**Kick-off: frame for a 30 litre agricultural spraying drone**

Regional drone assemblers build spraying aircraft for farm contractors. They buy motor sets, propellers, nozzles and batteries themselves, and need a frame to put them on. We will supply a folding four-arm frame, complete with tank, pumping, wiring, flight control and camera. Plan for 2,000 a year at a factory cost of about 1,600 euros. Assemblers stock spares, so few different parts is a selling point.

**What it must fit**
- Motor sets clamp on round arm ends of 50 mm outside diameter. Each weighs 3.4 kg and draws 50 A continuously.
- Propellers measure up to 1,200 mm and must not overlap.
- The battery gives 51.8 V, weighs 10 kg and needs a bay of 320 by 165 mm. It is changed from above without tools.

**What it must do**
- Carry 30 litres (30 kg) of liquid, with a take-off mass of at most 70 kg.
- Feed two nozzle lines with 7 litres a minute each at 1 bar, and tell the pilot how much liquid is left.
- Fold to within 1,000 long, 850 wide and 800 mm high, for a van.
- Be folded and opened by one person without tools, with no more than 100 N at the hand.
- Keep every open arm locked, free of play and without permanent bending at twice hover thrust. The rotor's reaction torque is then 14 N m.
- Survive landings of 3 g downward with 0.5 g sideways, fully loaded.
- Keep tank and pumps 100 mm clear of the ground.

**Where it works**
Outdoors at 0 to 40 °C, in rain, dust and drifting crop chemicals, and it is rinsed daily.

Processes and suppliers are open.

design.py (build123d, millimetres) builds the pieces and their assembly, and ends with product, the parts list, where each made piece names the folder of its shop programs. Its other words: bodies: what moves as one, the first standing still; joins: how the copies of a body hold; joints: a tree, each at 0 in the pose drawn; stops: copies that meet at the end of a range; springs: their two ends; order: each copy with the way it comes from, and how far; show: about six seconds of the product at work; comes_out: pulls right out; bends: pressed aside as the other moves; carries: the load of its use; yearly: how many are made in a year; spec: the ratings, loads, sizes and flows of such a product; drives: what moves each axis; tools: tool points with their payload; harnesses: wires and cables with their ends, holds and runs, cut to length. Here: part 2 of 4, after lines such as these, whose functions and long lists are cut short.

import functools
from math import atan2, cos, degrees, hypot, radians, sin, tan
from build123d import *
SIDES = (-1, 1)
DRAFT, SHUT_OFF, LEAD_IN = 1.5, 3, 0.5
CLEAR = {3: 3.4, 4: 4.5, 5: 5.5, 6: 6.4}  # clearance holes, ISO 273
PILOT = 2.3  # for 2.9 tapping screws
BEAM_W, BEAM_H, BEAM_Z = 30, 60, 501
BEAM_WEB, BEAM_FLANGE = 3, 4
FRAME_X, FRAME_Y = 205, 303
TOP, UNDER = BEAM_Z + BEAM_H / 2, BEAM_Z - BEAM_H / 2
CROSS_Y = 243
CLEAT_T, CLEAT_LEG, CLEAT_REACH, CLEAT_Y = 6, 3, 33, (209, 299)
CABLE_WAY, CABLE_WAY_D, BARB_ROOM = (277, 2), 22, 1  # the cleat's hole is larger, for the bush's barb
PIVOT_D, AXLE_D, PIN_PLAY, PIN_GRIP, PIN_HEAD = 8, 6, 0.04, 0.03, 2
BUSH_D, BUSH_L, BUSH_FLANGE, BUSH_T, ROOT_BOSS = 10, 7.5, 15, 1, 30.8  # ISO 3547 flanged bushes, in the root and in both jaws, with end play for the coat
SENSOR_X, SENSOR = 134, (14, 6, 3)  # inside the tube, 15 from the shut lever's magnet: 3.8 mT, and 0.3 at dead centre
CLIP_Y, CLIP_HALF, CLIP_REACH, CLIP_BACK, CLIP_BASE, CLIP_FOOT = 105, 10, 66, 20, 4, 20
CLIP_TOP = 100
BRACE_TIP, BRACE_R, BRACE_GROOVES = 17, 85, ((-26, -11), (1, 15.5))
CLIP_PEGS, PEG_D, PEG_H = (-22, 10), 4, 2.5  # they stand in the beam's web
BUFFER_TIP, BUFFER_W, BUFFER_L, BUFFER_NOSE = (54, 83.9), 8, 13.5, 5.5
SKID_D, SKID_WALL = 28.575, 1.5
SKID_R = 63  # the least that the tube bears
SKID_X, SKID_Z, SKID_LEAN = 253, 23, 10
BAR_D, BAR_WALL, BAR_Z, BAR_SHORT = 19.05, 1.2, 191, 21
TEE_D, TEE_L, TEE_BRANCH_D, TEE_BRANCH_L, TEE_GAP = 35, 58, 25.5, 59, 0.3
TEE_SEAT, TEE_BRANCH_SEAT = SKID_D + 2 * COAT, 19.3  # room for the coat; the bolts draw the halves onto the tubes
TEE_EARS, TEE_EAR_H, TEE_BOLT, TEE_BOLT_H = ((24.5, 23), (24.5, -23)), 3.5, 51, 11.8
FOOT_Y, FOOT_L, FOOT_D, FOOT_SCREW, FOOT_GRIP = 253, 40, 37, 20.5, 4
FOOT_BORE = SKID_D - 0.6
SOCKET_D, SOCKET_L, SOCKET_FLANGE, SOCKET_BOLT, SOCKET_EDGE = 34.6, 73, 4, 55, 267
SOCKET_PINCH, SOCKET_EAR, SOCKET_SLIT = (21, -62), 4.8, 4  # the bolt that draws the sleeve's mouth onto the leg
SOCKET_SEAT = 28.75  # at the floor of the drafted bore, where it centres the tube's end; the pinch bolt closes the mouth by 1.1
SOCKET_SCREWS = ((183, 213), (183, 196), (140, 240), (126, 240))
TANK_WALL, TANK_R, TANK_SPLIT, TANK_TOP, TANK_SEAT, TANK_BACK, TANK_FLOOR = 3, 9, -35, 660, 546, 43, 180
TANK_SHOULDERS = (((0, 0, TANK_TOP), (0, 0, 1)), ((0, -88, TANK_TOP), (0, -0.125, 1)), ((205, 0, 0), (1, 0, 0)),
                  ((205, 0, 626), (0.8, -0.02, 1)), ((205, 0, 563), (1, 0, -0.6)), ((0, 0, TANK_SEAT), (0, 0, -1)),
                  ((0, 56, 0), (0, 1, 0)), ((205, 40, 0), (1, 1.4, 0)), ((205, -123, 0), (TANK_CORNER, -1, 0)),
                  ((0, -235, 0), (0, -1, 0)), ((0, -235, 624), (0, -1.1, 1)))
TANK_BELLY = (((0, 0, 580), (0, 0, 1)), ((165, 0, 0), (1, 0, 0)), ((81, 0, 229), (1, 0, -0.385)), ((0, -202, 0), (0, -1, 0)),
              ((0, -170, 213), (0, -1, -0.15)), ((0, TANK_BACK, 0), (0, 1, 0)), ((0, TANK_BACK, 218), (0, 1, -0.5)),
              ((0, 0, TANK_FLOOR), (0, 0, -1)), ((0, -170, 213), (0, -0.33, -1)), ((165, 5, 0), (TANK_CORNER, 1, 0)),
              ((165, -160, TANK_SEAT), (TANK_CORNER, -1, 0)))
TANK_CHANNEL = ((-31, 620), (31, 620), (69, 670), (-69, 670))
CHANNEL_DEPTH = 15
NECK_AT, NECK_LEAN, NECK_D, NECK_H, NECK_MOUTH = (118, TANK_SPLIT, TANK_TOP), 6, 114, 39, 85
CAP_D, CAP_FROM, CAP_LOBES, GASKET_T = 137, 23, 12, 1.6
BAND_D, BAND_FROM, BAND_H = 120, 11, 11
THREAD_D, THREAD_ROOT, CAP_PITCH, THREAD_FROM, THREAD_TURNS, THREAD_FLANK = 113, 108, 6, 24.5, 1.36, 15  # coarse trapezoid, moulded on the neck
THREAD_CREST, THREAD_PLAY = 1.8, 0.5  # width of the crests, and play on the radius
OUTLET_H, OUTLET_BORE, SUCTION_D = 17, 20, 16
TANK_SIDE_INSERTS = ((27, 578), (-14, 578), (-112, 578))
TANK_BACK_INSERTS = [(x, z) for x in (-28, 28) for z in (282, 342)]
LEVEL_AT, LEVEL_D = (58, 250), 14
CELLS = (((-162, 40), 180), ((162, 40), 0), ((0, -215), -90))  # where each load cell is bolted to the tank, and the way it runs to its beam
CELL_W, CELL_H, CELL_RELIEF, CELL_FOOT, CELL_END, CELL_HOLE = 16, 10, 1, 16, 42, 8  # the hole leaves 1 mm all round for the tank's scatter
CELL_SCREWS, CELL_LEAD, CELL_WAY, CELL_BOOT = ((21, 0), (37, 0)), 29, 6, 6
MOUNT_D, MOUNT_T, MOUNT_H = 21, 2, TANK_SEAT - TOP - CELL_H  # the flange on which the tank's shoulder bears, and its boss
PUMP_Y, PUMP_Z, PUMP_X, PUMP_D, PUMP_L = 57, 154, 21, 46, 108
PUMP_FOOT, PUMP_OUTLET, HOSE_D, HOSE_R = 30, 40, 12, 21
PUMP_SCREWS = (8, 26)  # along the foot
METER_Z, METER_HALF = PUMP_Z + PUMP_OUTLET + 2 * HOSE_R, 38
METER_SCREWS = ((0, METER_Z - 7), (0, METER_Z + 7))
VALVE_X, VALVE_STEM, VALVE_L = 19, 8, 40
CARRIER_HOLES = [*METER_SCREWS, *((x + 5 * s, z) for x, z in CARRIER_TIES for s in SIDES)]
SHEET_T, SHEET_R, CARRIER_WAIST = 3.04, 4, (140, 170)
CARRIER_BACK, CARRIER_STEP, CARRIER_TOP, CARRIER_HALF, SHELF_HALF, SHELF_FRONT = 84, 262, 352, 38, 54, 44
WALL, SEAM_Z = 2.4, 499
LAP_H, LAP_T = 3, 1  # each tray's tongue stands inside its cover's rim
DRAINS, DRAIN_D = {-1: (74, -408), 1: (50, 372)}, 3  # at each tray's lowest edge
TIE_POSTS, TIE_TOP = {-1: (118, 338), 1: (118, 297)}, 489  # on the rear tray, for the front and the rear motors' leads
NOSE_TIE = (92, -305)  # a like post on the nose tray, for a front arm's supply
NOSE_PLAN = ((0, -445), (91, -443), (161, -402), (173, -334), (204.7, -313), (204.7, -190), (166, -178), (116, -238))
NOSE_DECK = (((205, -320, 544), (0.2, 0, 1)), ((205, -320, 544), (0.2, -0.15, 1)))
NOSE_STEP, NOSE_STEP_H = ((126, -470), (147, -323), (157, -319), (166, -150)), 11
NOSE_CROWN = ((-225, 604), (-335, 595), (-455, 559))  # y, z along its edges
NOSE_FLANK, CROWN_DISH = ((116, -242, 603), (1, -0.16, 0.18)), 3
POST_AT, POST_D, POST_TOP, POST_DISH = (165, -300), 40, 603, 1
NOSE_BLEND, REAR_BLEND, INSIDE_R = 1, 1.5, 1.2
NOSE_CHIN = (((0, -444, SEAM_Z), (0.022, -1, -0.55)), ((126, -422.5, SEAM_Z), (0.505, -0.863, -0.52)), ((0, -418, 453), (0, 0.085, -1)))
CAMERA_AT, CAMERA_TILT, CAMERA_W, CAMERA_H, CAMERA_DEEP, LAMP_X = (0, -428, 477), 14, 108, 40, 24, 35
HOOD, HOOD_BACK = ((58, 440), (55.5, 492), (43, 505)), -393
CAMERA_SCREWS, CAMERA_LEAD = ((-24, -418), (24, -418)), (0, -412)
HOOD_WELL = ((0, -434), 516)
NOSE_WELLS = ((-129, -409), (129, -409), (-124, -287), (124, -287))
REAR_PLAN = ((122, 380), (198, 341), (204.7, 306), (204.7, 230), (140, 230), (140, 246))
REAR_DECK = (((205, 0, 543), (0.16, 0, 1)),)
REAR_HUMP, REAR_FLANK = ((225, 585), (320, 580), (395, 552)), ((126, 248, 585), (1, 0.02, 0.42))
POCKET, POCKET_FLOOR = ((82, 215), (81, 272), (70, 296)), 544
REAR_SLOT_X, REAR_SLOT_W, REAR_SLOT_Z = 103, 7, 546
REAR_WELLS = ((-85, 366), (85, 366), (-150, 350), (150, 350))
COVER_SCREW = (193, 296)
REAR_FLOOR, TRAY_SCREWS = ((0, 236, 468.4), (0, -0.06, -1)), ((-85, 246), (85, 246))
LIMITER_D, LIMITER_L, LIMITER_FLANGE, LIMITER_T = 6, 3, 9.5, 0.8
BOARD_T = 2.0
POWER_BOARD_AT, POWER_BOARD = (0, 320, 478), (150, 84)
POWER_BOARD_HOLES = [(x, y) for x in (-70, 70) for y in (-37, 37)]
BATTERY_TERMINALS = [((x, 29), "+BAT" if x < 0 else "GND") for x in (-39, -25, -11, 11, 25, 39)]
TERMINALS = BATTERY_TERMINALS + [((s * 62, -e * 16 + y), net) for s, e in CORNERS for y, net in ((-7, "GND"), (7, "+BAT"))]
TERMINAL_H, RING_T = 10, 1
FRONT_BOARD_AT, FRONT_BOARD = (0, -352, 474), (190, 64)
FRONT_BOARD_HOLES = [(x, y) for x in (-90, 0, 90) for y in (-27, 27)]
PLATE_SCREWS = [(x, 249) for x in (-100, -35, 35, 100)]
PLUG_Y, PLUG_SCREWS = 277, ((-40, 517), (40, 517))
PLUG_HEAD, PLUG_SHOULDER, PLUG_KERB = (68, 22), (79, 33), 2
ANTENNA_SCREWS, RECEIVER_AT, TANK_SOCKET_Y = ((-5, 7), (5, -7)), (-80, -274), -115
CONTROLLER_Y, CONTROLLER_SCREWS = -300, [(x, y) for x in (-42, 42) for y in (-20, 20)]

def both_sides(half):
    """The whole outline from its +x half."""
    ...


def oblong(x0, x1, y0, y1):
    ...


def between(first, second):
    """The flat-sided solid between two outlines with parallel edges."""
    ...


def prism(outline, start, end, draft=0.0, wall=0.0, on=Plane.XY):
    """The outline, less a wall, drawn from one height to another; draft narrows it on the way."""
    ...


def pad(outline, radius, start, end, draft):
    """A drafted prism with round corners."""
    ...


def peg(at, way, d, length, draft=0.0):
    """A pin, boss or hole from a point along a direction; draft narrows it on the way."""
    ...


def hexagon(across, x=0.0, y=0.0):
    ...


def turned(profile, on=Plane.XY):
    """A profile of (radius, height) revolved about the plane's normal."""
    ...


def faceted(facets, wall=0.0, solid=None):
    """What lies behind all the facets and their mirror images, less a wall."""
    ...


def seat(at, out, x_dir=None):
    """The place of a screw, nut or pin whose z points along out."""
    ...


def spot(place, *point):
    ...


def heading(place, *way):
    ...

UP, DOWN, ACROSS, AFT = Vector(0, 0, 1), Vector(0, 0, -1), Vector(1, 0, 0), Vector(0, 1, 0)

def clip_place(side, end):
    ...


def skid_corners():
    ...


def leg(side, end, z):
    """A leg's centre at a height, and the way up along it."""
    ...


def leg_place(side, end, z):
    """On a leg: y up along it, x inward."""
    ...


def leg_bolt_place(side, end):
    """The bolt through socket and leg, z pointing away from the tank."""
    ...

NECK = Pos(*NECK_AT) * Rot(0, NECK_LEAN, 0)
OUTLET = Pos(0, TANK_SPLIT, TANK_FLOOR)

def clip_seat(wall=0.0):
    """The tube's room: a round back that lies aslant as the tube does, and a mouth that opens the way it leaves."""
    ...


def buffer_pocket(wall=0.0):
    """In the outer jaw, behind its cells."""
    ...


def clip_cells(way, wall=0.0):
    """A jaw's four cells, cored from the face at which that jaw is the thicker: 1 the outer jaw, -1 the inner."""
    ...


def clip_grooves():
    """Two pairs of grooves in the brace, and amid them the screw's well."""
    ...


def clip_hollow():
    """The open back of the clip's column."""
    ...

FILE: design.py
@functools.cache
def make_arm_clip_left():
    with BuildPart() as clip:
        with BuildSketch():
            with BuildLine():
                Polyline((CLIP_REACH, BRACE_TIP), (CLIP_REACH, CLIP_TOP), (CLIP_BACK, CLIP_TOP), (1, 31), (1, -29), (9, -29))
                RadiusArc((9, -29), (CLIP_REACH, BRACE_TIP), BRACE_R)
            make_face()
        extrude(amount=CLIP_HALF, both=True, taper=1)
        add([prism(oblong(-2, CLIP_BASE + 0.25, -BEAM_H / 2, BEAM_H / 2), 0, s * CLIP_FOOT, 1) for s in SIDES])
        fillet([e for e in clip.edges(Select.NEW) if e.length > BEAM_H / 2], INSIDE_R)
        split(bisect_by=Plane.YZ, keep=Keep.TOP)
        add([peg((0, y, 0), -ACROSS, PEG_D, PEG_H, 3) for y in CLIP_PEGS])
        add([clip_seat(), buffer_pocket()], mode=Mode.SUBTRACT)
        add([*clip_cells(1), *clip_cells(-1), *clip_grooves(), clip_hollow()], mode=Mode.SUBTRACT)
    return clip.part


def make_arm_clip_right():
    with BuildPart() as clip:
        add(make_arm_clip_left())
        mirror(about=Plane.XY, mode=Mode.REPLACE)
    return clip.part


def buffer_place(side, end):
    return clip_place(side, end) * seat((*BUFFER_TIP, side * (BUFFER_W / 2 - CLIP_HALF)), AFT, ACROSS)


def make_clip_buffer():
    """80 Shore A. The tube presses its nose in by 2.2 mm as it passes, with a pull of about 70 N, and stays behind it."""
    half = BUFFER_W / 2
    with BuildPart() as buffer:
        add(turned([(0, 0), (2.2, 0), (3.5, 1.3), (3.6, BUFFER_NOSE), (0, BUFFER_NOSE)]))
        add(pad(oblong(-half, half, -half, half), 0.8, BUFFER_L, BUFFER_NOSE, 0.5))
    return buffer.part


# ---------------------------------------------------------------- landing gear
def make_skid():
    with BuildPart() as skid:
        with BuildLine() as path:
            FilletPolyline(*skid_corners(), radius=SKID_R)
        with BuildSketch(Plane(origin=skid_corners()[0], z_dir=leg(-1, -1, UNDER)[1])):
            Circle(SKID_D / 2)
            Circle(SKID_D / 2 - SKID_WALL, mode=Mode.SUBTRACT)
        sweep(path=path.wire())
        with Locations([leg_bolt_place(-1, end) for end in SIDES]):
            Cylinder(CLEAR[4] / 2, SOCKET_D, mode=Mode.SUBTRACT)
    return skid.part


def bar_half():
    return round(leg(1, 1, BAR_Z)[0].X - BAR_SHORT)


def make_crossbar():
    with BuildPart() as bar:
        with BuildSketch(Plane.YZ):
            Circle(BAR_D / 2)
            Circle(BAR_D / 2 - BAR_WALL, mode=Mode.SUBTRACT)
        extrude(amount=bar_half(), both=True)
        with Locations([(s * (leg(1, 1, BAR_Z)[0].X - TEE_BOLT), 0) for s in SIDES]):
            Hole(CLEAR[4] / 2)
    return bar.part


def tee_branch():
    """The crossbar's direction in a tee's frame."""
    return heading(leg_place(-1, -1, BAR_Z).inverse(), 1, 0, 0)


def tee_bolts():
    """Place, thread and seat height of a tee's three bolts."""
    return [(Vector(at), 3, TEE_EAR_H) for at in TEE_EARS] + [(tee_branch() * TEE_BOLT, 4, TEE_BOLT_H)]


def tee_half(nuts):
    way = tee_branch()
    along = Plane(origin=(0, 0, 0), x_dir=way, z_dir=UP)
    with BuildPart() as half:
        add(peg((0, -TEE_L, 0), AFT, TEE_D, 2 * TEE_L) & prism(oblong(-30, 30, -TEE_L / 2, TEE_L / 2), TEE_GAP, 20, 1))
        add(peg((0, 0, 0), way, TEE_BRANCH_D, 2 * TEE_BRANCH_L) & prism(oblong(5, TEE_BRANCH_L, -20, 20), TEE_GAP, 20, 1, on=along))
        fillet([e for e in half.edges(Select.NEW) if e.center().Z > TEE_EAR_H], INSIDE_R)
        add(pad([(10, -28.5), (28, -28.5), (45, 0), (43, 14), (28, 28.5), (10, 28.5)], 3, TEE_GAP, TEE_EAR_H - 0.3, 2))
        fillet([e for e in half.edges(Select.NEW) if e.bounding_box().min.Z > TEE_EAR_H / 2], INSIDE_R)
        for at, thread, height in tee_bolts():
            add(peg(at + UP * TEE_GAP, UP, 2 * thread + 4.4, height + 3, DRAFT))
        for at, thread, height in tee_bolts():
            recess = prism(hexagon({3: 5.6, 4: 7.1}[thread], at.X, at.Y), height, height + 5, -1) if nuts else peg(at + UP * height, UP, 1.5 * thread + 1.6, 5, -1)
            add([recess, peg(at, UP, CLEAR[thread], height)], mode=Mode.SUBTRACT)
        add([peg((0, -TEE_L, 0), AFT, TEE_SEAT, 2 * TEE_L), peg((0, 0, 0), way, TEE_BRANCH_SEAT, 2 * TEE_BRANCH_L)], mode=Mode.SUBTRACT)
        add(peg((0, 0, 0), UP, 2.5, TEE_D), mode=Mode.SUBTRACT)  # sight hole for the mark on the leg
        if nuts:
            mirror(about=Plane.XY, mode=Mode.REPLACE)
    return half.part


def make_tee_screw_half():
    return tee_half(False)


def make_tee_nut_half():
    return tee_half(True)


def foot_pins():
    return [turned([(0, 0), (CLEAR[3] / 2, 0), (CLEAR[3] / 2, FOOT_GRIP), (3.4, FOOT_GRIP), (3.9, 50), (0, 50)], Plane(origin=(0, FOOT_SCREW, 0), z_dir=ACROSS * s)) for s in SIDES]


def make_foot():
    """A slit collar with a hollow sole; z runs along the skid."""
    with BuildPart() as foot:
        with BuildSketch():
            Circle(FOOT_D / 2)
            Polygon((-15.5, 10), (15.5, 10), (5, 27), (-5, 27), align=None)
            with Locations((0, 7 - SKID_Z)):
                RectangleRounded(28, 14, 5)
            with Locations((0, 3.6 - SKID_Z)):
                SlotOverall(19, 3.2, mode=Mode.SUBTRACT)
            Circle(FOOT_BORE / 2, mode=Mode.SUBTRACT)
            Rectangle(1.2, 30, align=(Align.CENTER, Align.MIN), mode=Mode.SUBTRACT)
        extrude(amount=FOOT_L / 2, both=True)
        add(prism([(-30, -FOOT_L), (-30, FOOT_L), (0, FOOT_L - 4), (28, 7), (28, -7), (0, 4 - FOOT_L)], -30, 30, on=Plane.YZ), mode=Mode.INTERSECT)
        with BuildSketch():
            Circle(FOOT_D / 2)
            Circle(FOOT_BORE / 2, mode=Mode.SUBTRACT)
            Rectangle(1.2, 30, align=(Align.CENTER, Align.MIN), mode=Mode.SUBTRACT)
        extrude(amount=FOOT_L / 2, both=True)
        add(foot_pins(), mode=Mode.SUBTRACT)
    return foot.part


def socket_top():
    """The chassis' underside in the front left leg's frame; its x and y are the distances from the middle."""
    return Plane(leg_place(-1, -1, UNDER).inverse() * Pos(0, 0, UNDER) * Rot(0, 0, 180))


def socket_floor():
    return (leg(-1, -1, UNDER)[0] - skid_corners()[0]).length


def socket_recess():
    return peg((0, -9.3, 0), AFT, SKID_D + 1, 30, -1)


def socket_bore():
    return peg((0, -socket_floor(), 0), -AFT, SOCKET_SEAT, SOCKET_L, -0.52)


def socket_pins():
    """The holes of the cross bolt and the pinch bolt."""
    return [peg((x, y, SOCKET_D / 2 + 1), DOWN, CLEAR[4], SOCKET_D / 2 + reach + 2) for x, y, reach in ((0, -SOCKET_BOLT, SOCKET_D / 2), (*SOCKET_PINCH, SOCKET_EAR))]


def flange_holes():
    """Round under the screws' heads, and flared toward the beam so that they draw along the leg."""
    top = socket_top()
    lean = (AFT / top.z_dir.Y - top.z_dir) * SOCKET_FLANGE / 2
    ends = ((top.z_dir * -SOCKET_FLANGE, CLEAR[4] / 2), (lean, CLEAR[4] / 2 + lean.length + 0.15))
    return [Solid.make_loft([Wire.make_circle(r, Plane(top.from_local_coords(at) + shift, top.x_dir, top.z_dir)) for shift, r in ends], ruled=True) for at in SOCKET_SCREWS]


@functools.cache
def make_leg_socket_left():
    """A sleeve with a web under each beam and two ears astride its slit, in the leg's frame."""
    top = socket_top()
    r, x = SOCKET_D / 2, SOCKET_PINCH[0]
    flange = [top.from_local_coords(p) for p in ((118, 231), (160, 221), (175, 187), (198, 187), (198, 258), (186, SOCKET_EDGE), (118, SOCKET_EDGE))]
    wing = Plane(origin=(0, 0, 0), x_dir=Vector(-top.y_dir.X, 0, -top.y_dir.Z), z_dir=AFT)
    with BuildPart() as socket:
        add(peg((0, -SOCKET_L, 0), AFT, SOCKET_D, 110, -0.6))
        add(between(*([Vector(x, y, z) for x, z in oblong(0, reach, r - 2.3 - more, r - 0.2 + more)] for y, reach, more in ((-SOCKET_L, 28, 0), (30, 60, 1)))))
        add(between(*([wing.from_local_coords((x, z, y)) for x, z in oblong(0, reach, r - 2.3 - more, r - 0.2 + more)] for y, reach, more in ((-SOCKET_L, 10, 0), (30, 48, 1)))))
        add(prism([(p.X, p.Z) for p in flange], -40, 40, 1, on=Plane.XZ).split(top.offset(-SOCKET_FLANGE), Keep.TOP))
        add(prism(oblong(10, x + 5, -SOCKET_EAR, r - 1.5), SOCKET_L, -30, -0.6, on=Plane.XZ))
        split(bisect_by=top, keep=Keep.BOTTOM)
        fillet([e for e in socket.edges().filter_by(GeomType.ELLIPSE) if abs(top.to_local_coords(e @ 0.5).Z + SOCKET_FLANGE) < 0.01], INSIDE_R)
        add([socket_bore(), socket_recess()], mode=Mode.SUBTRACT)
        hollow = [(16.2, SOCKET_EAR), (x + 3.2, SOCKET_EAR), (x + 3.2, r - 2.6), (8, r - 2.6), (13.5, 10)]
        add([prism(hollow, SOCKET_L, -10, 0.55, on=Plane.XZ).split(top.offset(-SOCKET_FLANGE), Keep.BOTTOM),
             prism(oblong(12, x + 8, -SOCKET_SLIT / 2, SOCKET_SLIT / 2), SOCKET_L, SOCKET_L / 2, 0.55, on=Plane.XZ),
             prism(oblong(r - 0.5, x + 3.6, -2, 2), -10, SOCKET_L / 2 - 2.5, 0.6, on=Plane.XZ)], mode=Mode.SUBTRACT)
        add([*socket_pins(), *flange_holes()], mode=Mode.SUBTRACT)
    return socket.part


def make_leg_socket_right():
    with BuildPart() as socket:
        add(make_leg_socket_left())
        mirror(about=Plane.XY, mode=Mode.REPLACE)
    return socket.part


# ---------------------------------------------------------------- tank
@functools.cache
def tank_body(wall=0.0):
    """The tank's skin, or with a wall the room inside it."""
    shoulders, belly = (faceted(facets, TANK_R).offset_3d(None, TANK_R - wall) for facets in (TANK_SHOULDERS, TANK_BELLY))
    floor = faceted(TANK_SHOULDERS[:2], wall + CHANNEL_DEPTH)
    floor = floor.fillet(100 - wall, floor.edges().filter_by(Axis.X).sort_by_distance((0, 0, TANK_TOP))[:1])
    channel = prism(TANK_CHANNEL, -80, 260, wall=-wall, on=Plane.XZ).cut(floor)
    channel = channel.fillet(8 + wall, [e for e in channel.edges() if e.center().Z < TANK_TOP - 13 and e.bounding_box().size.Y > 50])
    with BuildPart() as body:
        add(shoulders)
        add(channel, mode=Mode.SUBTRACT)
        fillet(body.edges(Select.NEW), 5 - wall)
        add(belly)
        fillet(body.edges(Select.NEW), 2 + wall)
        r, root, step = NECK_D / 2 - wall, THREAD_ROOT / 2 - wall, BAND_FROM + BAND_H - 0.4 * wall
        neck = turned([(0, -25), (r, -25), (r, step + root - r), (root, step), (root, NECK_H - wall), (0, NECK_H - wall)])
        add(NECK * neck.fillet(4 - wall, neck.edges().filter_by(GeomType.CIRCLE).sort_by(Axis.Z)[-1:]))
        fillet(body.edges(Select.NEW), 2.5 + wall)
    return body.part


INSERT_D, INSERT_L = {3: 5, 4: 8, 6: 10}, {3: 6, 4: 9, 6: 11}


def tank_inserts():
    """Place and thread of each insert. The wall closes behind their moulded pockets, so none can weep."""
    # They are set hot, and not moulded in
    sides = [(seat((s * TANK_SHOULDERS[2][0][0], y, z), ACROSS * s), 3) for s in SIDES for y, z in TANK_SIDE_INSERTS]
    return sides + [(seat((x, TANK_BACK, z), AFT), 4) for x, z in TANK_BACK_INSERTS] + [(seat((*at, TANK_SEAT), DOWN), 6) for at, _ in CELLS]


def insert_rooms(wall=0.0):
    rooms = [place * peg((0, 0, -wall / 2), DOWN, INSERT_D[size] + 2 * wall, INSERT_L[size] + wall / 2) for place, size in tank_inserts()]
    return [room.fillet(wall, room.edges().sort_by_distance(place.position)[-1:]) for room, (place, _) in zip(rooms, tank_inserts())] if wall else rooms


def thread_turn(outside, crest, z, turns=1.0):
    """A turn of the filler's thread, or less, from its crest's middle at that height."""
    r, deep = outside / 2, (outside - THREAD_ROOT) / 2 + 0.3
    foot = crest / 2 + deep * tan(radians(THREAD_FLANK))
    section = Face(Wire.make_polygon([(r - deep, 0, z - foot), (r, 0, z - crest / 2), (r, 0, z + crest / 2), (r - deep, 0, z + foot)]))
    return Solid.sweep(section, Edge.make_helix(CAP_PITCH, CAP_PITCH * turns, r, center=(0, 0, z)), is_frenet=True)


def neck_thread():
    return [NECK * thread_turn(THREAD_D, THREAD_CREST, THREAD_FROM + k * CAP_PITCH, min(THREAD_TURNS - k, 1)) for k in (0, 1)]


def make_tank():
    with BuildPart() as tank:
        add([tank_body(), *neck_thread()])
        add(tank_body(TANK_WALL), mode=Mode.SUBTRACT)
        add(insert_rooms(TANK_WALL))
        add(insert_rooms(), mode=Mode.SUBTRACT)
        for place, d in ((NECK * Pos(0, 0, NECK_H), NECK_MOUTH), (OUTLET, OUTLET_BORE), (seat((LEVEL_AT[0], TANK_BACK, LEVEL_AT[1]), AFT), LEVEL_D)):
            with Locations(place):
                Cylinder(d / 2, 3 * TANK_WALL, mode=Mode.SUBTRACT)
    return tank.part


CAP_CEILING, CAP_WALL, VENT_D = NECK_H + GASKET_T, 2.6, 12
CAP_CROWN = CAP_CEILING + 8.5
CAP_CORE, CAP_ROOT, GASKET_D = THREAD_ROOT + 2 * THREAD_PLAY, THREAD_D + 2 * THREAD_PLAY, 104.5
CAP_FIN, CAP_SEGMENTS, SEGMENT_ARC = 68, (203, 293, 383, 473), 24  # degrees along the neck's thread
# The cap's thread is four segments, each formed through a slot in the top, outside the gasket, in place of an unscrewing core


def segment_height(angle):
    """The middle of the cap's crest, whose upper flank bears on the neck's thread."""
    return THREAD_FROM + CAP_PITCH * angle / 360 - THREAD_CREST - (THREAD_D - CAP_CORE) / 2 * tan(radians(THREAD_FLANK)) - 0.03


def cap_segment(angle):
    start, r, deep = angle - SEGMENT_ARC / 2, CAP_CORE / 2, (CAP_ROOT - CAP_CORE) / 2 + 0.8
    z, foot = segment_height(start), THREAD_CREST / 2 + deep * tan(radians(THREAD_FLANK))
    section = Face(Wire.make_polygon([(r, 0, z - THREAD_CREST / 2), (r + deep, 0, z - foot), (r + deep, 0, z + foot), (r, 0, z + THREAD_CREST / 2)]))
    return Solid.sweep(section, Edge.make_helix(CAP_PITCH, CAP_PITCH * SEGMENT_ARC / 360, r, center=(0, 0, z)), is_frenet=True).rotate(Axis.Z, start)


def cap_slot(angle):
    z, inner, outer = segment_height(angle), CAP_CORE / 2 + 0.12, CAP_ROOT / 2 + 0.3
    high = CAP_CROWN - z
    profile = [(inner, 0, z), (outer, 0, z), (outer + high * tan(radians(0.6)), 0, CAP_CROWN), (inner - high * tan(radians(SHUT_OFF)), 0, CAP_CROWN)]
    half = outer * sin(radians(SEGMENT_ARC / 2)) + 0.3
    blade = Solid.revolve(Face(Wire.make_polygon(profile)), 2 * SEGMENT_ARC, Axis.Z).rotate(Axis.Z, -SEGMENT_ARC)
    return (blade & prism(oblong(0, CAP_D, -half, half), z - 1, CAP_CROWN + 1, -SHUT_OFF)).rotate(Axis.Z, angle)


def make_filler_cap():
    """In the neck's frame: a skirt inside a lobed grip ring, under a low, stepped dome with four fins. It shuts in one turn."""
    r, top = BAND_D / 2, CAP_CEILING + CAP_WALL
    gasket_rib = [(GASKET_D / 2 + x, CAP_CEILING - z) for x, z in ((1.1, 0), (1, 1.5), (-0.2, 1.5), (-0.3, 0))]
    with BuildPart() as cap:
        with BuildSketch(Plane.XY.offset(CAP_FROM)):
            Circle(CAP_D / 2)
            with PolarLocations(CAP_D / 2 + 15, CAP_LOBES, 180 / CAP_LOBES):
                Circle(18, mode=Mode.SUBTRACT)
        extrude(amount=13, taper=1)
        add(turned([(0, CAP_FROM + 12), (r + 3, CAP_FROM + 12), (r + 2.6, top - 2), (r, top), (49, top + 1), (48.5, top + 2.2), (37, CAP_CROWN - 2), (36, CAP_CROWN),
                    (10, CAP_CROWN), (9, CAP_CROWN - 2), (0, CAP_CROWN - 2)]))
        fin = prism([(33, top), (r + 2, top - 4), (r + 1.6, CAP_CROWN), (r - 5, CAP_CROWN + 3.5), (42, CAP_CROWN + 3.5), (34, CAP_CROWN - 0.5)], -3, 3, on=Plane.XZ)
        fin = fin & prism(oblong(20, 80, -2.4, 2.4), top - 5, CAP_CROWN + 5, 3)
        add([fin.rotate(Axis.Z, CAP_FIN + 90 * k) for k in range(4)])
        add(turned([(0, CAP_FROM), (CAP_ROOT / 2 + 0.2, CAP_FROM), (CAP_ROOT / 2, CAP_CEILING), *gasket_rib, (47.5, CAP_CEILING), (46.5, CAP_CEILING + 2), (35, CAP_CROWN - 4), (34, CAP_CROWN - CAP_WALL),
                    (13, CAP_CROWN - CAP_WALL), (11, CAP_CROWN - 2 - CAP_WALL), (VENT_D / 2, CAP_CROWN - 2 - CAP_WALL), (VENT_D / 2, CAP_CROWN), (0, CAP_CROWN)]), mode=Mode.SUBTRACT)
        add(turned([(r - 0.9, CAP_FROM), (r + 3.6, CAP_FROM), (r + 3.4, CAP_FROM + 10.5), (r + 1.1, CAP_FROM + 10.5), (r + 0.9, CAP_CEILING - 0.5), (r - 0.6, CAP_CEILING - 0.5)]), mode=Mode.SUBTRACT)
        add([cap_slot(angle) for angle in CAP_SEGMENTS], mode=Mode.SUBTRACT)
        add([cap_segment(angle) for angle in CAP_SEGMENTS])
    return cap.part


BAND_LUG, BAND_SCREW, BAND_WINDOW = 6, NECK_D / 2 + 9, (26, 5)
BAND_SLIT = 1.2  # the lugs meet when the bore has closed by 0.4


def band_window():
    w, h = BAND_WINDOW
    return prism(oblong(-w / 2, w / 2, (BAND_H - h) / 2, (BAND_H + h) / 2), NECK_D / 2 - 2.5, NECK_D, -1, on=Plane.XZ)


def band_pin():
    return peg((BAND_SCREW, BAND_LUG + 1, BAND_H / 2), -AFT, CLEAR[3], 3 * BAND_LUG, -0.6)


def make_neck_band():
    """A slit collar, clamped under the thread, which keeps the soft neck round."""
    r = NECK_D / 2
    with BuildPart() as band:
        add(peg((0, 0, 0), UP, BAND_D + 1.6, BAND_H, 1))
        add([prism(oblong(r, r + 13, *sorted((s * BAND_SLIT / 2, s * BAND_LUG))), 0, BAND_H - 0.5, 0.7) for s in SIDES])
        add([peg((0, 0, BAND_H / 2), UP * s, NECK_D, BAND_H / 2, -0.7) for s in SIDES], mode=Mode.SUBTRACT)
        add([prism(oblong(r - 5, r + 14, -BAND_SLIT / 2, BAND_SLIT / 2), 0, BAND_H, -0.7), band_window(), band_pin()], mode=Mode.SUBTRACT)
    return band.part


def ring(outside, inside, thick):
    with BuildPart() as part:
        with BuildSketch():
            Circle(outside / 2)
            Circle(inside / 2, mode=Mode.SUBTRACT)
        extrude(amount=thick)
    return part.part


FOAM_T = 2.5  # closed-cell EPDM, squeezed 36%
CAP_GASKET = (GASKET_D, NECK_MOUTH + 9, FOAM_T)


def make_cap_gasket():
    return ring(*CAP_GASKET)


STRAINER_DEEP, STRAINER_WALL = 50, 1.5


def make_strainer():
    """A basket with a slotted floor that hangs in the filler."""
    r, w = NECK_MOUTH / 2 - 0.3, STRAINER_WALL
    with BuildPart() as basket:
        add(turned([(0, -STRAINER_DEEP), (r - 5, -STRAINER_DEEP), (r, 0), (r + 4, 0), (r + 4, w), (r - w, w), (r - 5 - w, w - STRAINER_DEEP), (0, w - STRAINER_DEEP)]))
        with BuildSketch(Plane.XY.offset(-STRAINER_DEEP)):
            for y in range(-28, 29, 4):
                reach = round((33.5 ** 2 - y ** 2) ** 0.5)
                with Locations([(s * (reach / 2 + 1), y) for s in SIDES]):
                    Rectangle(reach - 2, 1.5)
        extrude(amount=w, mode=Mode.SUBTRACT)
    return basket.part


ELBOW_THREAD, PIPE_PITCH, FLANGE_D, FLANGE_T = 16.7, 1.337, 44, 3.5  # G3/8


def flange_moulding():
    """Spin-welded under the sump, whose floor is z = 0. Its spigot centres it, and the welder drives it by its four ribs."""
    with BuildPart() as flange:
        add([peg((0, 0, 0), DOWN, FLANGE_D, FLANGE_T, 1), peg((0, 0, 0), DOWN, 24, OUTLET_H, 1), peg((0, 0, 0), UP, OUTLET_BORE - 0.2, TANK_WALL - 0.5, 3)])
        add([prism(oblong(10, 19, -1.2, 1.2), -1, -10, 1).rotate(Axis.Z, a) for a in range(45, 360, 90)])
        add(peg((0, 0, TANK_WALL), DOWN, 14.6, OUTLET_H + TANK_WALL, 0.6), mode=Mode.SUBTRACT)
    return flange.part


def make_outlet_flange():
    """Takes a G3/8 elbow."""
    with BuildPart() as flange:
        add(flange_moulding())
        Hole(ELBOW_THREAD / 2, OUTLET_H)
    return flange.part

def carrier_line():
    """The pump bracket's inner face, (y, z) from the shelf's edge to the top."""
    shelf, face = PUMP_Z - PUMP_FOOT, TANK_BACK
    return [(SHELF_FRONT, shelf), (CARRIER_BACK, shelf), (CARRIER_BACK, CARRIER_STEP), (face, CARRIER_STEP), (face, CARRIER_TOP)]


def pump_place(side):
    """On the pump's inlet face: x outward along its shaft."""
    return Pos(side * PUMP_X, PUMP_Y, PUMP_Z) * Rot(0, 0, 0 if side > 0 else 180)


def make_pump_bracket():
    (y0, z0), (y1, _), (_, z1), (y2, _), (_, z2) = carrier_line()
    t, (low, high) = SHEET_T, CARRIER_WAIST
    with BuildPart() as bracket:
        with BuildSketch(Plane.YZ) as section:
            Polygon((y0, z0), (y0, z0 - t), (y1 + t, z0 - t), (y1 + t, z1 + t), (y2 + t, z1 + t), (y2 + t, z2), (y2, z2), (y2, z1), (y1, z1), (y1, z0), align=None)
            for radius, corners in ((SHEET_R, ((y1, z0), (y1, z1), (y2 + t, z1 + t))), (SHEET_R + t, ((y1 + t, z0 - t), (y1 + t, z1 + t), (y2, z1)))):
                fillet([v for v in section.vertices() if any(hypot(v.X - y, v.Y - z) < 0.01 for y, z in corners)], radius)
        extrude(amount=SHELF_HALF, both=True)
        add([prism([(s * SHELF_HALF, low), (s * CARRIER_HALF, high), (s * CARRIER_HALF, z2), (s * 60, z2), (s * 60, low)], -100, 0, on=Plane.XZ) for s in SIDES], mode=Mode.SUBTRACT)
        add([peg((x, y2, z), AFT, CLEAR[5], t) for x, z in TANK_BACK_INSERTS], mode=Mode.SUBTRACT)
        add([peg((x, y1, z), AFT, CLEAR[4], t) for x, z in CARRIER_HOLES], mode=Mode.SUBTRACT)
        add([peg((s * VALVE_X, y1, METER_Z), AFT, VALVE_STEM + 2, t) for s in SIDES], mode=Mode.SUBTRACT)
        add([peg(spot(pump_place(s), x, 0, -PUMP_FOOT), DOWN, CLEAR[4], t) for s in SIDES for x in PUMP_SCREWS], mode=Mode.SUBTRACT)
    return bracket.part


PUMP_NOZZLE = 66  # the outlet's mouth, along the pump


def make_pump_case():
    """Volute, finned stator housing and driver cap of a brushless impeller pump, with 12 mm push-fit ports."""
    r = PUMP_D / 2
    fins = [point for x in range(38, 70, 4) for point in ((r - 3, x), (r - 3, x + 2), (r + 0.5, x + 2), (r + 0.5, x + 4))]
    with BuildPart() as case:
        add(turned([(0, 0), (r - 4, 0), (r - 4, 8), (r, 10), (r, 38), *fins, (r - 1, 70), (r - 1, 76), (r + 0.5, 76), (r + 0.5, 86), (r - 1.5, 86), (r - 1.5, 96),
                    (r - 0.5, 96), (r - 0.5, PUMP_L - 1.5), (r - 2, PUMP_L), (0, PUMP_L)], Plane.YZ))
        add(prism(oblong(2, 32, -7, 7), -PUMP_FOOT, -12))
        add([prism(oblong(x, x + 8, -6, 6), -r - 6, -12) for x in (77, 98)])  # lugs of the driver cap
        add([peg((20, 0, 0), UP, 17, PUMP_OUTLET), peg((10, 0, PUMP_OUTLET), ACROSS, 18, PUMP_NOZZLE - 10)])
        add(prism(hexagon(20, 0, PUMP_OUTLET), PUMP_NOZZLE - 13, PUMP_NOZZLE - 2, on=Plane.YZ))  # union nut
        add(turned([(0, 0), (HOSE_D / 2, 0), (HOSE_D / 2, 10), (4.5, 10), (4.5, 13), (18, 13), (18, 27), (2.55, 27), (2.55, 39), (11, 39), (11, 71), (2.55, 71), (2.55, 80.1), (0, 80.1)], Plane.YZ), mode=Mode.SUBTRACT)
        add([peg((20, 0, 0), UP, 8, PUMP_OUTLET), peg((15, 0, PUMP_OUTLET), ACROSS, 9, PUMP_NOZZLE), peg((PUMP_NOZZLE - 12, 0, PUMP_OUTLET), ACROSS, HOSE_D, 12)], mode=Mode.SUBTRACT)
        add([peg((x, 0, -PUMP_FOOT), UP, 4, 7) for x in PUMP_SCREWS], mode=Mode.SUBTRACT)
    return case.part


def make_pump_rotor():
    """Impeller, shaft and magnet rotor."""
    with BuildPart() as rotor:
        add(turned([(0, 18), (2.5, 18), (2.5, 24), (16, 24), (16, 26), (4, 26), (4, 26.9), (2.5, 26.9), (2.5, 40), (10.5, 40), (10.5, 70), (2.5, 70), (2.5, 80), (0, 80)], Plane.YZ))
        add([prism(oblong(5, 15.5, 1, 2.5), 15, 24, on=Plane.YZ).rotate(Axis.X, a) for a in range(0, 360, 60)])
    return rotor.part


def make_pressure_hose():
    """From the pump's outlet up and back into the flow meter, in the pump's frame."""
    low, high = PUMP_OUTLET, PUMP_OUTLET + 2 * HOSE_R
    with BuildPart() as hose:
        with BuildLine(Plane.XZ) as path:
            Line((PUMP_NOZZLE - 12, low), (PUMP_NOZZLE + 4, low))
            ThreePointArc((PUMP_NOZZLE + 4, low), (PUMP_NOZZLE + 4 + HOSE_R, low + HOSE_R), (PUMP_NOZZLE + 4, high))
            Line((PUMP_NOZZLE + 4, high), (METER_HALF - PUMP_X - 12, high))
        with BuildSketch(Plane(origin=(PUMP_NOZZLE - 12, 0, low), z_dir=ACROSS)):
            Circle(HOSE_D / 2)
            Circle(HOSE_D / 2 - 1.5, mode=Mode.SUBTRACT)
        sweep(path=path.wire())
    return hose.part


def make_flow_meter():
    """Two channels, each from a 12 mm port at the side to an 8 mm port at the back."""
    back = CARRIER_BACK - PUMP_Y
    with BuildPart() as meter:
        add(pad(oblong(8 - METER_HALF, METER_HALF - 8, -11, back), 3, -13, 13, 0))
        add(peg((-METER_HALF, 0, 0), ACROSS, 18, 2 * METER_HALF))
        for s in SIDES:
            add([peg((s * METER_HALF, 0, 0), ACROSS * -s, HOSE_D, 12), peg((s * 6, 0, 0), ACROSS * s, 9, 30),
                 peg((s * VALVE_X, 0, 0), AFT, 6, back), peg((s * VALVE_X, back, 0), -AFT, VALVE_STEM, 12)], mode=Mode.SUBTRACT)
        add([peg((x, back, z - METER_Z), -AFT, 4, 8) for x, z in METER_SCREWS], mode=Mode.SUBTRACT)
    return meter.part


def make_outlet_valve():
    """Takes an 8 mm nozzle hose. It opens at 0.2 bar, four times the full tank's head, and shuts when the hose is pulled."""
    # Its poppet is left out
    r = VALVE_STEM / 2
    return round_part([(3, -12), (r, -12), (r, 5), (8, 7), (8, VALVE_L - 5), (6.5, VALVE_L - 4), (6.5, VALVE_L), (r, VALVE_L), (r, VALVE_L - 12), (3, VALVE_L - 12)])


def make_suction_tee():
    with BuildPart() as tee:
        add([peg((-PUMP_X - 10, 0, 0), ACROSS, HOSE_D, 2 * PUMP_X + 20), peg((-12, 0, 0), ACROSS, 22, 24), peg((0, 0, 0), -AFT, 21, 28)])
        add([peg((-PUMP_X - 10, 0, 0), ACROSS, 9, 2 * PUMP_X + 20), peg((0, 5, 0), -AFT, SUCTION_D - 4, 33), peg((0, -16, 0), -AFT, SUCTION_D, 12)], mode=Mode.SUBTRACT)
    return tee.part


def make_outlet_elbow():
    shoulder = TANK_FLOOR - OUTLET_H - PUMP_Z
    with BuildPart() as elbow:
        add([peg((0, 0, -9), UP, 21, 9 + shoulder), peg((0, 0, 0), UP, ELBOW_THREAD, shoulder + 10), peg((0, 0, 0), AFT, 17, 28), peg((0, 14, 0), AFT, 21, 14)])
        add([peg((0, 0, -6.5), UP, 12.5, 30), peg((0, 0, 0), AFT, SUCTION_D - 4, 28), peg((0, 16, 0), AFT, SUCTION_D, 12)], mode=Mode.SUBTRACT)
    return elbow.part


# ---------------------------------------------------------------- covers
def vault(line, wall, dish=0.0):
    """All that lies under an arched roof through three (y, z) points; dish hollows it across."""
    sections = []
    for y, z in line:
        ends = [Vector(s * 170, y, z + dish - wall) for s in SIDES]
        roof = Edge.make_three_point_arc(ends[0], (0, y, z - dish - wall), ends[1]) if dish else Edge.make_line(*ends)
        sections.append(Wire([roof, *Wire.make_polygon([ends[1], (170, y, 480), (-170, y, 480), ends[0]], close=False).edges()]))
    return Solid.make_loft(sections)


def creases(solid, above=SEAM_Z):
    """The edges above a height at which two faces meet at more than 20 degrees."""
    normals = {}
    for face in solid.faces():
        for edge in face.edges():
            normals.setdefault(edge, []).append(face.normal_at(edge.position_at(0.5)))
    return [edge for edge, both in normals.items() if both[0].get_angle(both[-1]) > 20 and edge.bounding_box().min.Z > above + 1]


def antenna_post(side, wall):
    """With a dished top; outside, it is blended into the deck."""
    r, high, at = POST_D / 2 - wall, 66, (side * POST_AT[0], POST_AT[1], POST_TOP - wall)
    post = turned([(0, -POST_DISH), (r, 0), (r + high * tan(radians(2)), -high), (0, -high)], Plane(origin=at, x_dir=ACROSS * -side, z_dir=UP))
    if wall:
        return post.fillet(INSIDE_R, post.edges().filter_by(GeomType.CIRCLE).sort_by(Axis.Z)[-1:])
    post = post.fuse(faceted(NOSE_DECK))
    return post.fillet(1.5, [e for e in creases(post) if e.geom_type != GeomType.LINE]) & peg(at, DOWN, POST_D + 10, high - 2)


@functools.cache
def nose_body(wall=0.0):
    """The nose above the seam: side decks, a step, the arched crown and two antenna posts."""
    plan, middle = prism(both_sides(NOSE_PLAN), SEAM_Z, 640, 1, wall), prism(oblong(-84, 84, -500, -100), 520, 700)
    step = faceted(NOSE_DECK, wall - NOSE_STEP_H, prism(both_sides(NOSE_STEP), 530, 620, 3, wall - 1)) & plan
    deck, crown = faceted(NOSE_DECK, wall) & plan, faceted([NOSE_FLANK], wall, vault(NOSE_CROWN, wall, CROWN_DISH)) & plan
    if wall == WALL:
        deck, crown = deck.fillet(INSIDE_R, creases(deck)), crown.fillet(INSIDE_R, crown.faces().sort_by(Axis.Z)[-1].edges())
    with BuildPart() as body:
        add([deck - middle, step - middle, crown])
        if not wall:
            fillet(creases(body.part), NOSE_BLEND)
        add([antenna_post(s, wall) for s in SIDES])
    return body.part


@functools.cache
def rear_body(wall=0.0):
    """The rear cover above the seam: side decks and a hump round the battery plug's pocket."""
    with BuildPart() as body:
        add(faceted(REAR_DECK, wall))
        add(prism(oblong(-115, 115, 100, 440), 520, 700), mode=Mode.SUBTRACT)
        add(faceted([REAR_FLANK], wall, vault(REAR_HUMP, wall, CROWN_DISH)))
        add(prism(both_sides(REAR_PLAN), SEAM_Z, 640, 1, wall), mode=Mode.INTERSECT)
        add(prism(both_sides(POCKET), POCKET_FLOOR - wall, 640, -2, -wall), mode=Mode.SUBTRACT)
        add([prism(oblong(s * REAR_SLOT_X - REAR_SLOT_W / 2, s * REAR_SLOT_X + REAR_SLOT_W / 2, 240, 254), REAR_SLOT_Z - wall, 600, -1, -wall) for s in SIDES], mode=Mode.SUBTRACT)
        if wall in (0, WALL):
            fillet(creases(body.part), INSIDE_R if wall else REAR_BLEND)
    return body.part


def well_seat(floor):
    """The height on which a cover screw's head bears."""
    return floor + (4 if floor == TOP else 3)


def well(at, floor, inside):
    """A screw's well from its floor up: the boss round it, or the room in it with the screw's hole."""
    if inside:
        return peg((*at, well_seat(floor)), UP, 6.2, 110, -0.5).fuse(peg((*at, floor), UP, CLEAR[3], 5))
    return peg((*at, floor), UP, 9.4, 110, -0.5)


def cover_wells(end):
    on_tray = [(at, SEAM_Z) for at in REAR_WELLS] if end > 0 else [*((at, SEAM_Z) for at in NOSE_WELLS), HOOD_WELL]
    return on_tray + [((s * COVER_SCREW[0], end * COVER_SCREW[1]), TOP) for s in SIDES]


def chassis_room(end):
    """Where a cover's rim steps up over the beams."""
    return prism(oblong(-230, 230, *sorted((end * 100, end * (FRAME_Y + 2.2)))), SEAM_Z - 1, TOP + 0.3, SHUT_OFF)


def hood(wall=0.0):
    """The camera's recess in the chin."""
    shape = prism(both_sides(HOOD), 380, 470, wall=-wall, on=Plane.XZ)
    return shape.split(Plane(origin=(0, HOOD_BACK + wall, 455), z_dir=(0, 1, 0.12)), Keep.BOTTOM)


def round_plug(by):
    w, d = (size / 2 + by for size in PLUG_HEAD)
    return oblong(-w, w, PLUG_Y - d, PLUG_Y + d)


def lap(end, wall, high):
    """What lies so far inside the seam's outline, from the seam up."""
    return prism(tray_plan(end), SEAM_Z, SEAM_Z + high, 1, wall)


def cover_notches(end):
    """The window for the battery plug; in the nose, the gaps over the camera and the front load cell."""
    if end > 0:
        return [prism(round_plug(1), POCKET_FLOOR - WALL - 1, POCKET_FLOOR + PLUG_KERB + 1, 3)]
    return [hood(), prism(oblong(-17, 17, -250, -225), TOP - 1, TANK_SEAT, 3)]


def cover(body, end):
    with BuildPart() as shell:
        add(body())
        if end > 0:
            add(prism(round_plug(3), POCKET_FLOOR, POCKET_FLOOR + PLUG_KERB, 3))
        add([body(WALL), chassis_room(end), lap(end, WALL - LAP_T - 0.15, LAP_H + 0.3), *cover_notches(end)], mode=Mode.SUBTRACT)
        add([well(at, floor, False) & body(WALL / 2) for at, floor in cover_wells(end)])
        add([well(at, floor, True) for at, floor in cover_wells(end)], mode=Mode.SUBTRACT)
    return shell.part


def make_nose_cover():
    return cover(nose_body, -1)


def make_rear_cover():
    """Its apron hides the crossbeam from the battery bay."""
    (x, face), y = REAR_PLAN[-1], CROSS_Y - BEAM_W / 2 - 0.2
    with BuildPart() as shell:
        add(cover(rear_body, 1))
        add([prism(oblong(-x - 1, x + 1, y - 3, face + 2), TOP + 0.3, TOP + 0.3 + WALL), prism(oblong(-x - 1, x + 1, y - 3, y), TOP + 0.3, SEAM_Z, 0.7)])
    return shell.part


def make_plug_gasket():
    """Between the battery plug's shoulder and the rear cover."""
    with BuildPart() as gasket:
        with BuildSketch():
            RectangleRounded(*PLUG_SHOULDER, 3)
            RectangleRounded(*PLUG_HEAD, 3, mode=Mode.SUBTRACT)
        extrude(amount=FOAM_T)
    return gasket.part


def tray_plan(end):
    return both_sides((*(REAR_PLAN[:3] if end > 0 else NOSE_PLAN[:5]), (204.7, end * 200)))


@functools.cache
def tray_body(end, wall=0.0):
    """A lower cover's skin below the seam. It runs on under the crossbeam."""
    return faceted([REAR_FLOOR] if end > 0 else NOSE_CHIN, wall, prism(tray_plan(end), SEAM_Z, 440, DRAFT, wall))


def tray_cuts(end, kerb=False):
    """Where a tray gives way to the beams and the leg sockets; or the kerb round that, which rises to the chassis."""
    half = ((118.5, 235), (118.5, SOCKET_EDGE + 1), (180, SOCKET_EDGE + 1), (180, FRAME_Y - 1), (230, FRAME_Y - 1), (230, 150))
    outline = [(x, end * y) for x, y in both_sides(half)]
    return prism(outline, UNDER - 0.3, 440, -DRAFT, -3.4) if kerb else prism(outline, 440, SEAM_Z + 20, -SHUT_OFF)


def tray_posts(end):
    """Each hollow post on a tray's floor: where, how high, its hole, its top's thickness and its width."""
    centre, holes = (POWER_BOARD_AT, POWER_BOARD_HOLES) if end > 0 else (FRONT_BOARD_AT, FRONT_BOARD_HOLES)
    posts = [(at, SEAM_Z, PILOT, 8, 6.6) for at in (REAR_WELLS if end > 0 else NOSE_WELLS)]
    posts += [((x, end * y), UNDER, LIMITER_D + 0.4, LIMITER_L, 14) for x, y in TRAY_SCREWS]
    posts += [((s * x, y), TIE_TOP, None, 3, 18) for x, y in (TIE_POSTS.values() if end > 0 else [NOSE_TIE]) for s in SIDES]
    return posts, [((centre[0] + x, centre[1] + y), centre[2]) for x, y in holes]


def tray_hollows(end):
    return [peg((*at, top - thick), DOWN, d - 3.6, 60, -1) for at, top, _, thick, d in tray_posts(end)[0]]


def drains(end):
    x, y = DRAINS[end]
    return [peg((s * x, y, UNDER), DOWN, DRAIN_D + 2, 25, SHUT_OFF) for s in SIDES]


def tray_room(end):
    """With round corners; the rear tray's kerb is too low for one."""
    def rounded(room, under):
        return room.fillet(INSIDE_R, [edge for edge in room.edges() if edge.bounding_box().min.Z < under - 1])

    room, kerb = tray_body(end, WALL), tray_cuts(end, True)
    return rounded(room, SEAM_Z).cut(kerb) if end > 0 else rounded(room.cut(kerb).solids().sort_by(SortBy.VOLUME)[-1], UNDER)


def tray(end):
    posts, bosses = tray_posts(end)
    across_tie = (AFT if end > 0 else ACROSS) * 4.5
    with BuildPart() as shell:
        add(tray_body(end))
        add(lap(end, WALL - LAP_T, LAP_H))
        add([tray_room(end), prism(tray_plan(end), SEAM_Z, SEAM_Z + LAP_H, -DRAFT, WALL), tray_cuts(end)], mode=Mode.SUBTRACT)
        add(drains(end), mode=Mode.SUBTRACT)
        if end < 0:
            add([hood(WALL) & tray_body(end), hood(WALL) & nose_body(WALL + 0.3)])
            add(peg((*HOOD_WELL[0], HOOD_WELL[1]), DOWN, 6, 10, -1))
            add([hood(), peg((*HOOD_WELL[0], HOOD_WELL[1]), DOWN, PILOT, 9)], mode=Mode.SUBTRACT)
            add([peg((*at, SEAM_Z), UP, CLEAR[3], 20) for at in CAMERA_SCREWS] + [peg((*CAMERA_LEAD, SEAM_Z), UP, 12, 20)], mode=Mode.SUBTRACT)
        for at, top, hole, thick, d in posts:
            add(peg((*at, top), DOWN, d, 60, -1) & tray_body(end, WALL / 2))
            add(peg((*at, top), DOWN, hole, thick + 1) if hole else [peg(Vector(*at, top) + across_tie * s, DOWN, CLEAR[4], thick + 1) for s in SIDES], mode=Mode.SUBTRACT)
        add(tray_hollows(end), mode=Mode.SUBTRACT)
        for at, top in bosses:
            add(peg((*at, top), DOWN, 6, 30, -1) & tray_body(end, WALL / 2))
            add(peg((*at, top), DOWN, PILOT + 0.1, 20, 0.55) & tray_body(end, WALL), mode=Mode.SUBTRACT)
    return shell.part


def make_nose_tray():
    return tray(-1)


def make_rear_tray():
    return tray(1)


def make_camera():
    """Camera and two lamps behind one bezel, on a foot under the hood; its origin is the middle of its face."""
    face = Plane.XZ.rotated((CAMERA_TILT, 0, 0))
    roof = HOOD[-1][1] - CAMERA_AT[2]
    with BuildPart() as camera:
        with BuildSketch(face):
            SlotOverall(CAMERA_W, CAMERA_H)
        extrude(amount=-CAMERA_DEEP)
        with BuildSketch(face):
            SlotOverall(CAMERA_W - 7, CAMERA_H - 7)
            SlotOverall(CAMERA_W - 10, CAMERA_H - 10, mode=Mode.SUBTRACT)
        extrude(amount=-1, mode=Mode.SUBTRACT)
        add(turned([(0, 0), (9.5, 0), (9.5, 2), (8.5, 2), (8.5, 13), (7.5, 14), (3, 14), (2.5, 13.3), (0, 13.6)], face))
        for s in SIDES:
            add(turned([(0, 0), (10, 0), (9, -2), (5, -6), (4, -3), (2, -1.5), (0, -1.2)], face.shift_origin(face.from_local_coords((s * LAMP_X, 0)))), mode=Mode.SUBTRACT)
        add(prism(oblong(-30, 30, 4, 21), 10, roof))
        add([peg((x, y - CAMERA_AT[1], roof), DOWN, 3, 7) for x, y in CAMERA_SCREWS], mode=Mode.SUBTRACT)
    return camera.part


# ---------------------------------------------------------------- under the covers
ANTENNA_AT = (POST_AT[0] - 2, POST_AT[1] - 2)


def antenna_place(side):
    return Pos(side * ANTENNA_AT[0], ANTENNA_AT[1], TOP + SHEET_T) * Rot(0, 0, 0 if side > 0 else 110)


def make_avionics_plate():
    with BuildPart() as plate:
        with BuildSketch() as outline:
            Polygon(*both_sides(((55, -328), (70, -317), (178, -317), (178, -284), (108, -242.5), (19, -242.5), (19, -264))), align=None)
            fillet(outline.vertices(), 4)
            antennas = [spot(antenna_place(s), *at) - UP * (TOP + SHEET_T) for s in SIDES for at in ANTENNA_SCREWS]
            for places, d in (([(x, -y) for x, y in PLATE_SCREWS], CLEAR[4]), (NOSE_WELLS[2:], 16), (antennas, CLEAR[3]), ([(x, CONTROLLER_Y + y) for x, y in CONTROLLER_SCREWS], 3)):
                with Locations(places):
                    Circle(d / 2, mode=Mode.SUBTRACT)
        extrude(amount=SHEET_T)
    return plate.part


def board(size, holes):
    with BuildPart() as part:
        with BuildSketch():
            RectangleRounded(*size, 3)
            with Locations(holes):
                Circle(1.6, mode=Mode.SUBTRACT)
        extrude(amount=BOARD_T)
    return part.part


def make_power_board():
    with BuildPart() as part:
        add(board(POWER_BOARD, POWER_BOARD_HOLES))
        with Locations([at for at, _ in TERMINALS]), GridLocations(4.44, 4.44, 3, 3):
            Hole(0.93)  # the terminals' pins
    return part.part


def make_front_board():
    return board(FRONT_BOARD, FRONT_BOARD_HOLES)


def terminal_place(k):
    return Pos(*POWER_BOARD_AT) * Pos(*TERMINALS[k - 1][0], BOARD_T + TERMINAL_H)


def make_terminal():
    # Its nine solder pins are left out
    with BuildPart() as terminal:
        add(pad(oblong(-5, 5, -5, 5), 0.5, 0, -TERMINAL_H, 0))
        Hole(2.5)
    return terminal.part


def make_terminal_boot():
    """Covers a terminal, its lug and its screw; the lead leaves along x."""
    with BuildPart() as boot:
        add(pad(oblong(-6.6, 6.6, -6.6, 6.6), 1.5, 1 - TERMINAL_H, 6, 0))
        add([prism(oblong(-4.85, 4.85, -4.85, 4.85), -TERMINAL_H, -1), prism(oblong(-5.5, 7, -5.5, 5.5), -1, 4.8)], mode=Mode.SUBTRACT)
    return boot.part


def lug_angle(k):
    return -90 if k <= len(BATTERY_TERMINALS) else 0 if TERMINALS[k - 1][0][0] > 0 else 180


PLUG_FLANGE, PLUG_BOTTOM, PLUG_SEAT = 4, 520, POCKET_FLOOR - WALL - GASKET_T


def make_battery_plug():
    """Blade plug with two guide pins, on a flange; the origin lies under its middle, level with the beams' top."""
    face, deck = CROSS_Y + BEAM_W / 2 - PLUG_Y, POCKET_FLOOR + PLUG_KERB + 1 - TOP
    with BuildPart() as plug:
        add([prism(oblong(-47, 47, face, face + PLUG_FLANGE), -22, -2), prism(oblong(-33, 33, face, 11), PLUG_BOTTOM - TOP, 6)])
        for size, top in ((PLUG_SHOULDER, PLUG_SEAT - TOP), (PLUG_HEAD, deck)):
            with BuildSketch(Plane.XY.offset(6)):
                RectangleRounded(*size, 3)
            extrude(amount=top - 6)
        add([peg((s * 27, 0, deck), UP, 6, 13, 4) for s in SIDES])
        add([prism(oblong(x - 0.8, x + 0.8, -6, 6), deck, deck + 11) for x in (-19, -15, -11, -7, 7, 11, 15, 19)])
        add([peg((x, face, z - TOP), AFT, CLEAR[3], PLUG_FLANGE) for x, z in PLUG_SCREWS], mode=Mode.SUBTRACT)
    return plug.part


CONTROLLER, CONTROLLER_FOOT, RECEIVER = (72, 50, 22), 2, (50, 36, 14)


def make_flight_controller():
    w, d, h = CONTROLLER
    with BuildPart() as unit:
        add([pad(oblong(-47, 47, -d / 2, d / 2), 3, 0, CONTROLLER_FOOT, 0), pad(oblong(-w / 2, w / 2, -d / 2, d / 2), 3, 0, h, 0)])
        add([prism(oblong(x - 1.5, x + 1.5, -18, 18), h - 1.5, h) for x in range(-24, 25, 8)], mode=Mode.SUBTRACT)
        add([peg((s * w / 2, 0, 11), ACROSS * s, 6.3, 5) for s in SIDES])  # SMA jacks
        add([peg(at, UP, CLEAR[3], CONTROLLER_FOOT) for at in CONTROLLER_SCREWS], mode=Mode.SUBTRACT)
    return unit.part


def make_receiver():
    with BuildPart() as unit:
        with BuildSketch():
            RectangleRounded(*RECEIVER[:2], 2)
        extrude(amount=RECEIVER[2])
    return unit.part


def make_antenna():
    with BuildPart() as unit:
        add(turned([(0, 0), (13, 0), (13, 12), (12, 56), (9, 59), (0, 59)]))
        add([peg(at, UP, 3, 7) for at in ANTENNA_SCREWS], mode=Mode.SUBTRACT)
    return unit.part


def round_part(profile):
    with BuildPart() as part:
        add(turned(profile))
    return part.part


def make_pivot_bush():
    r, bore = BUSH_D / 2 + 0.015, PIVOT_D / 2
    return round_part([(bore, BUSH_T - BUSH_L), (r - 0.3, BUSH_T - BUSH_L), (r, BUSH_T - BUSH_L + 0.6), (r, 0), (BUSH_FLANGE / 2, 0), (BUSH_FLANGE / 2, 0.4),
                       (BUSH_FLANGE / 2 - 0.6, BUSH_T), (bore + LEAD_IN, BUSH_T), (bore, BUSH_T - LEAD_IN)])


def make_tray_sleeve():
    """Takes a tray screw's preload off the plastic."""
    r, flange, length = LIMITER_D / 2, LIMITER_FLANGE / 2, LIMITER_T + LIMITER_L
    return round_part([(2.15, 0), (flange, 0), (flange, LIMITER_T), (r, LIMITER_T), (r, length), (2.15, length)])


def make_load_cell():
    """A shear beam. Its foot is screwed on a beam of the chassis, and its eye, on the origin, stands free under the tank."""
    with BuildPart() as cell:
        with BuildSketch():
            Circle(CELL_W / 2)
            Rectangle(CELL_END, CELL_W, align=(Align.MIN, Align.CENTER))
            Circle(CELL_HOLE / 2, mode=Mode.SUBTRACT)
            with Locations(CELL_SCREWS):
                Circle(CLEAR[4] / 2, mode=Mode.SUBTRACT)
        extrude(amount=CELL_H)
        add(prism(oblong(-CELL_W, CELL_FOOT, -CELL_W, CELL_W), 0, CELL_RELIEF), mode=Mode.SUBTRACT)
        add([peg((CELL_FOOT - 4.5, s * CELL_W / 2, (CELL_H + CELL_RELIEF) / 2), AFT * -s, 6, 1) for s in SIDES], mode=Mode.SUBTRACT)  # potted gauges
        add(peg((CELL_LEAD, 0, 0), DOWN, CELL_WAY - 0.5, CELL_BOOT, 2))  # the lead's rubber boot, which lines the hole in the beam
    return cell.part


def make_tank_mount():
    """A flanged insert under the tank's shoulder, which is z = 0; its boss stands on a load cell's eye."""
    # Its knurl is left out
    r, length = INSERT_D[6] / 2, INSERT_L[6]
    return round_part([(0, -length), (r, -length), (r, 0), (MOUNT_D / 2, 0), (MOUNT_D / 2, MOUNT_T), (7, MOUNT_T), (7, MOUNT_H), (3, MOUNT_H), (3, 1 - length), (0, 1 - length)])


def make_arm_sensor():
    with BuildPart() as sensor:
        Box(*SENSOR, align=(Align.CENTER, Align.CENTER, Align.MIN))
    return sensor.part


def barb(r, wall, grip=0.1):
    """From its tip to the face of the wall: the shank of a push-in part that catches behind it."""
    return [(r - 0.4, -wall - 1.8), (r + 0.4, -wall), (r + grip, -wall), (r + grip, 0)]


def make_cable_bush():
    deep = CLEAT_T + BEAM_WEB + 0.3
    return round_part([(9.6, -deep), *barb(CABLE_WAY_D / 2, deep, -0.1), (12.7, 0), (12.7, 1.5), (10.3, 1.5), (9.6, 0.8)])


def make_tank_socket():
    return round_part([(0, 7), (8, 7), (8, 0), (11, 0), (11, -4), (8.5, -4), (8.5, -13), (0, -13)])


def make_level_switch():
    return round_part([(0, -12), (4, -8), *barb(LEVEL_D / 2, TANK_WALL + 0.3), (9.5, 0), (9.5, 3), (6, 4), (6, 14), (0, 14)])


def make_cap_vent():
    """An 8 mm bore, shut from below by an umbrella that the pumps' suction lifts off."""
    return round_part([(0, -5.5), *barb(VENT_D / 2, CAP_WALL + 0.1), (8, 0), (7.5, 1), (4, 1), (4, -4), (0, -4)])


def blind_insert(size):
    # Its knurl is left out
    r, length = INSERT_D[size] / 2, INSERT_L[size]
    return round_part([(0, -length), (r, -length), (r, 0), (size / 2, 0), (size / 2, 1 - length), (0, 1 - length)])
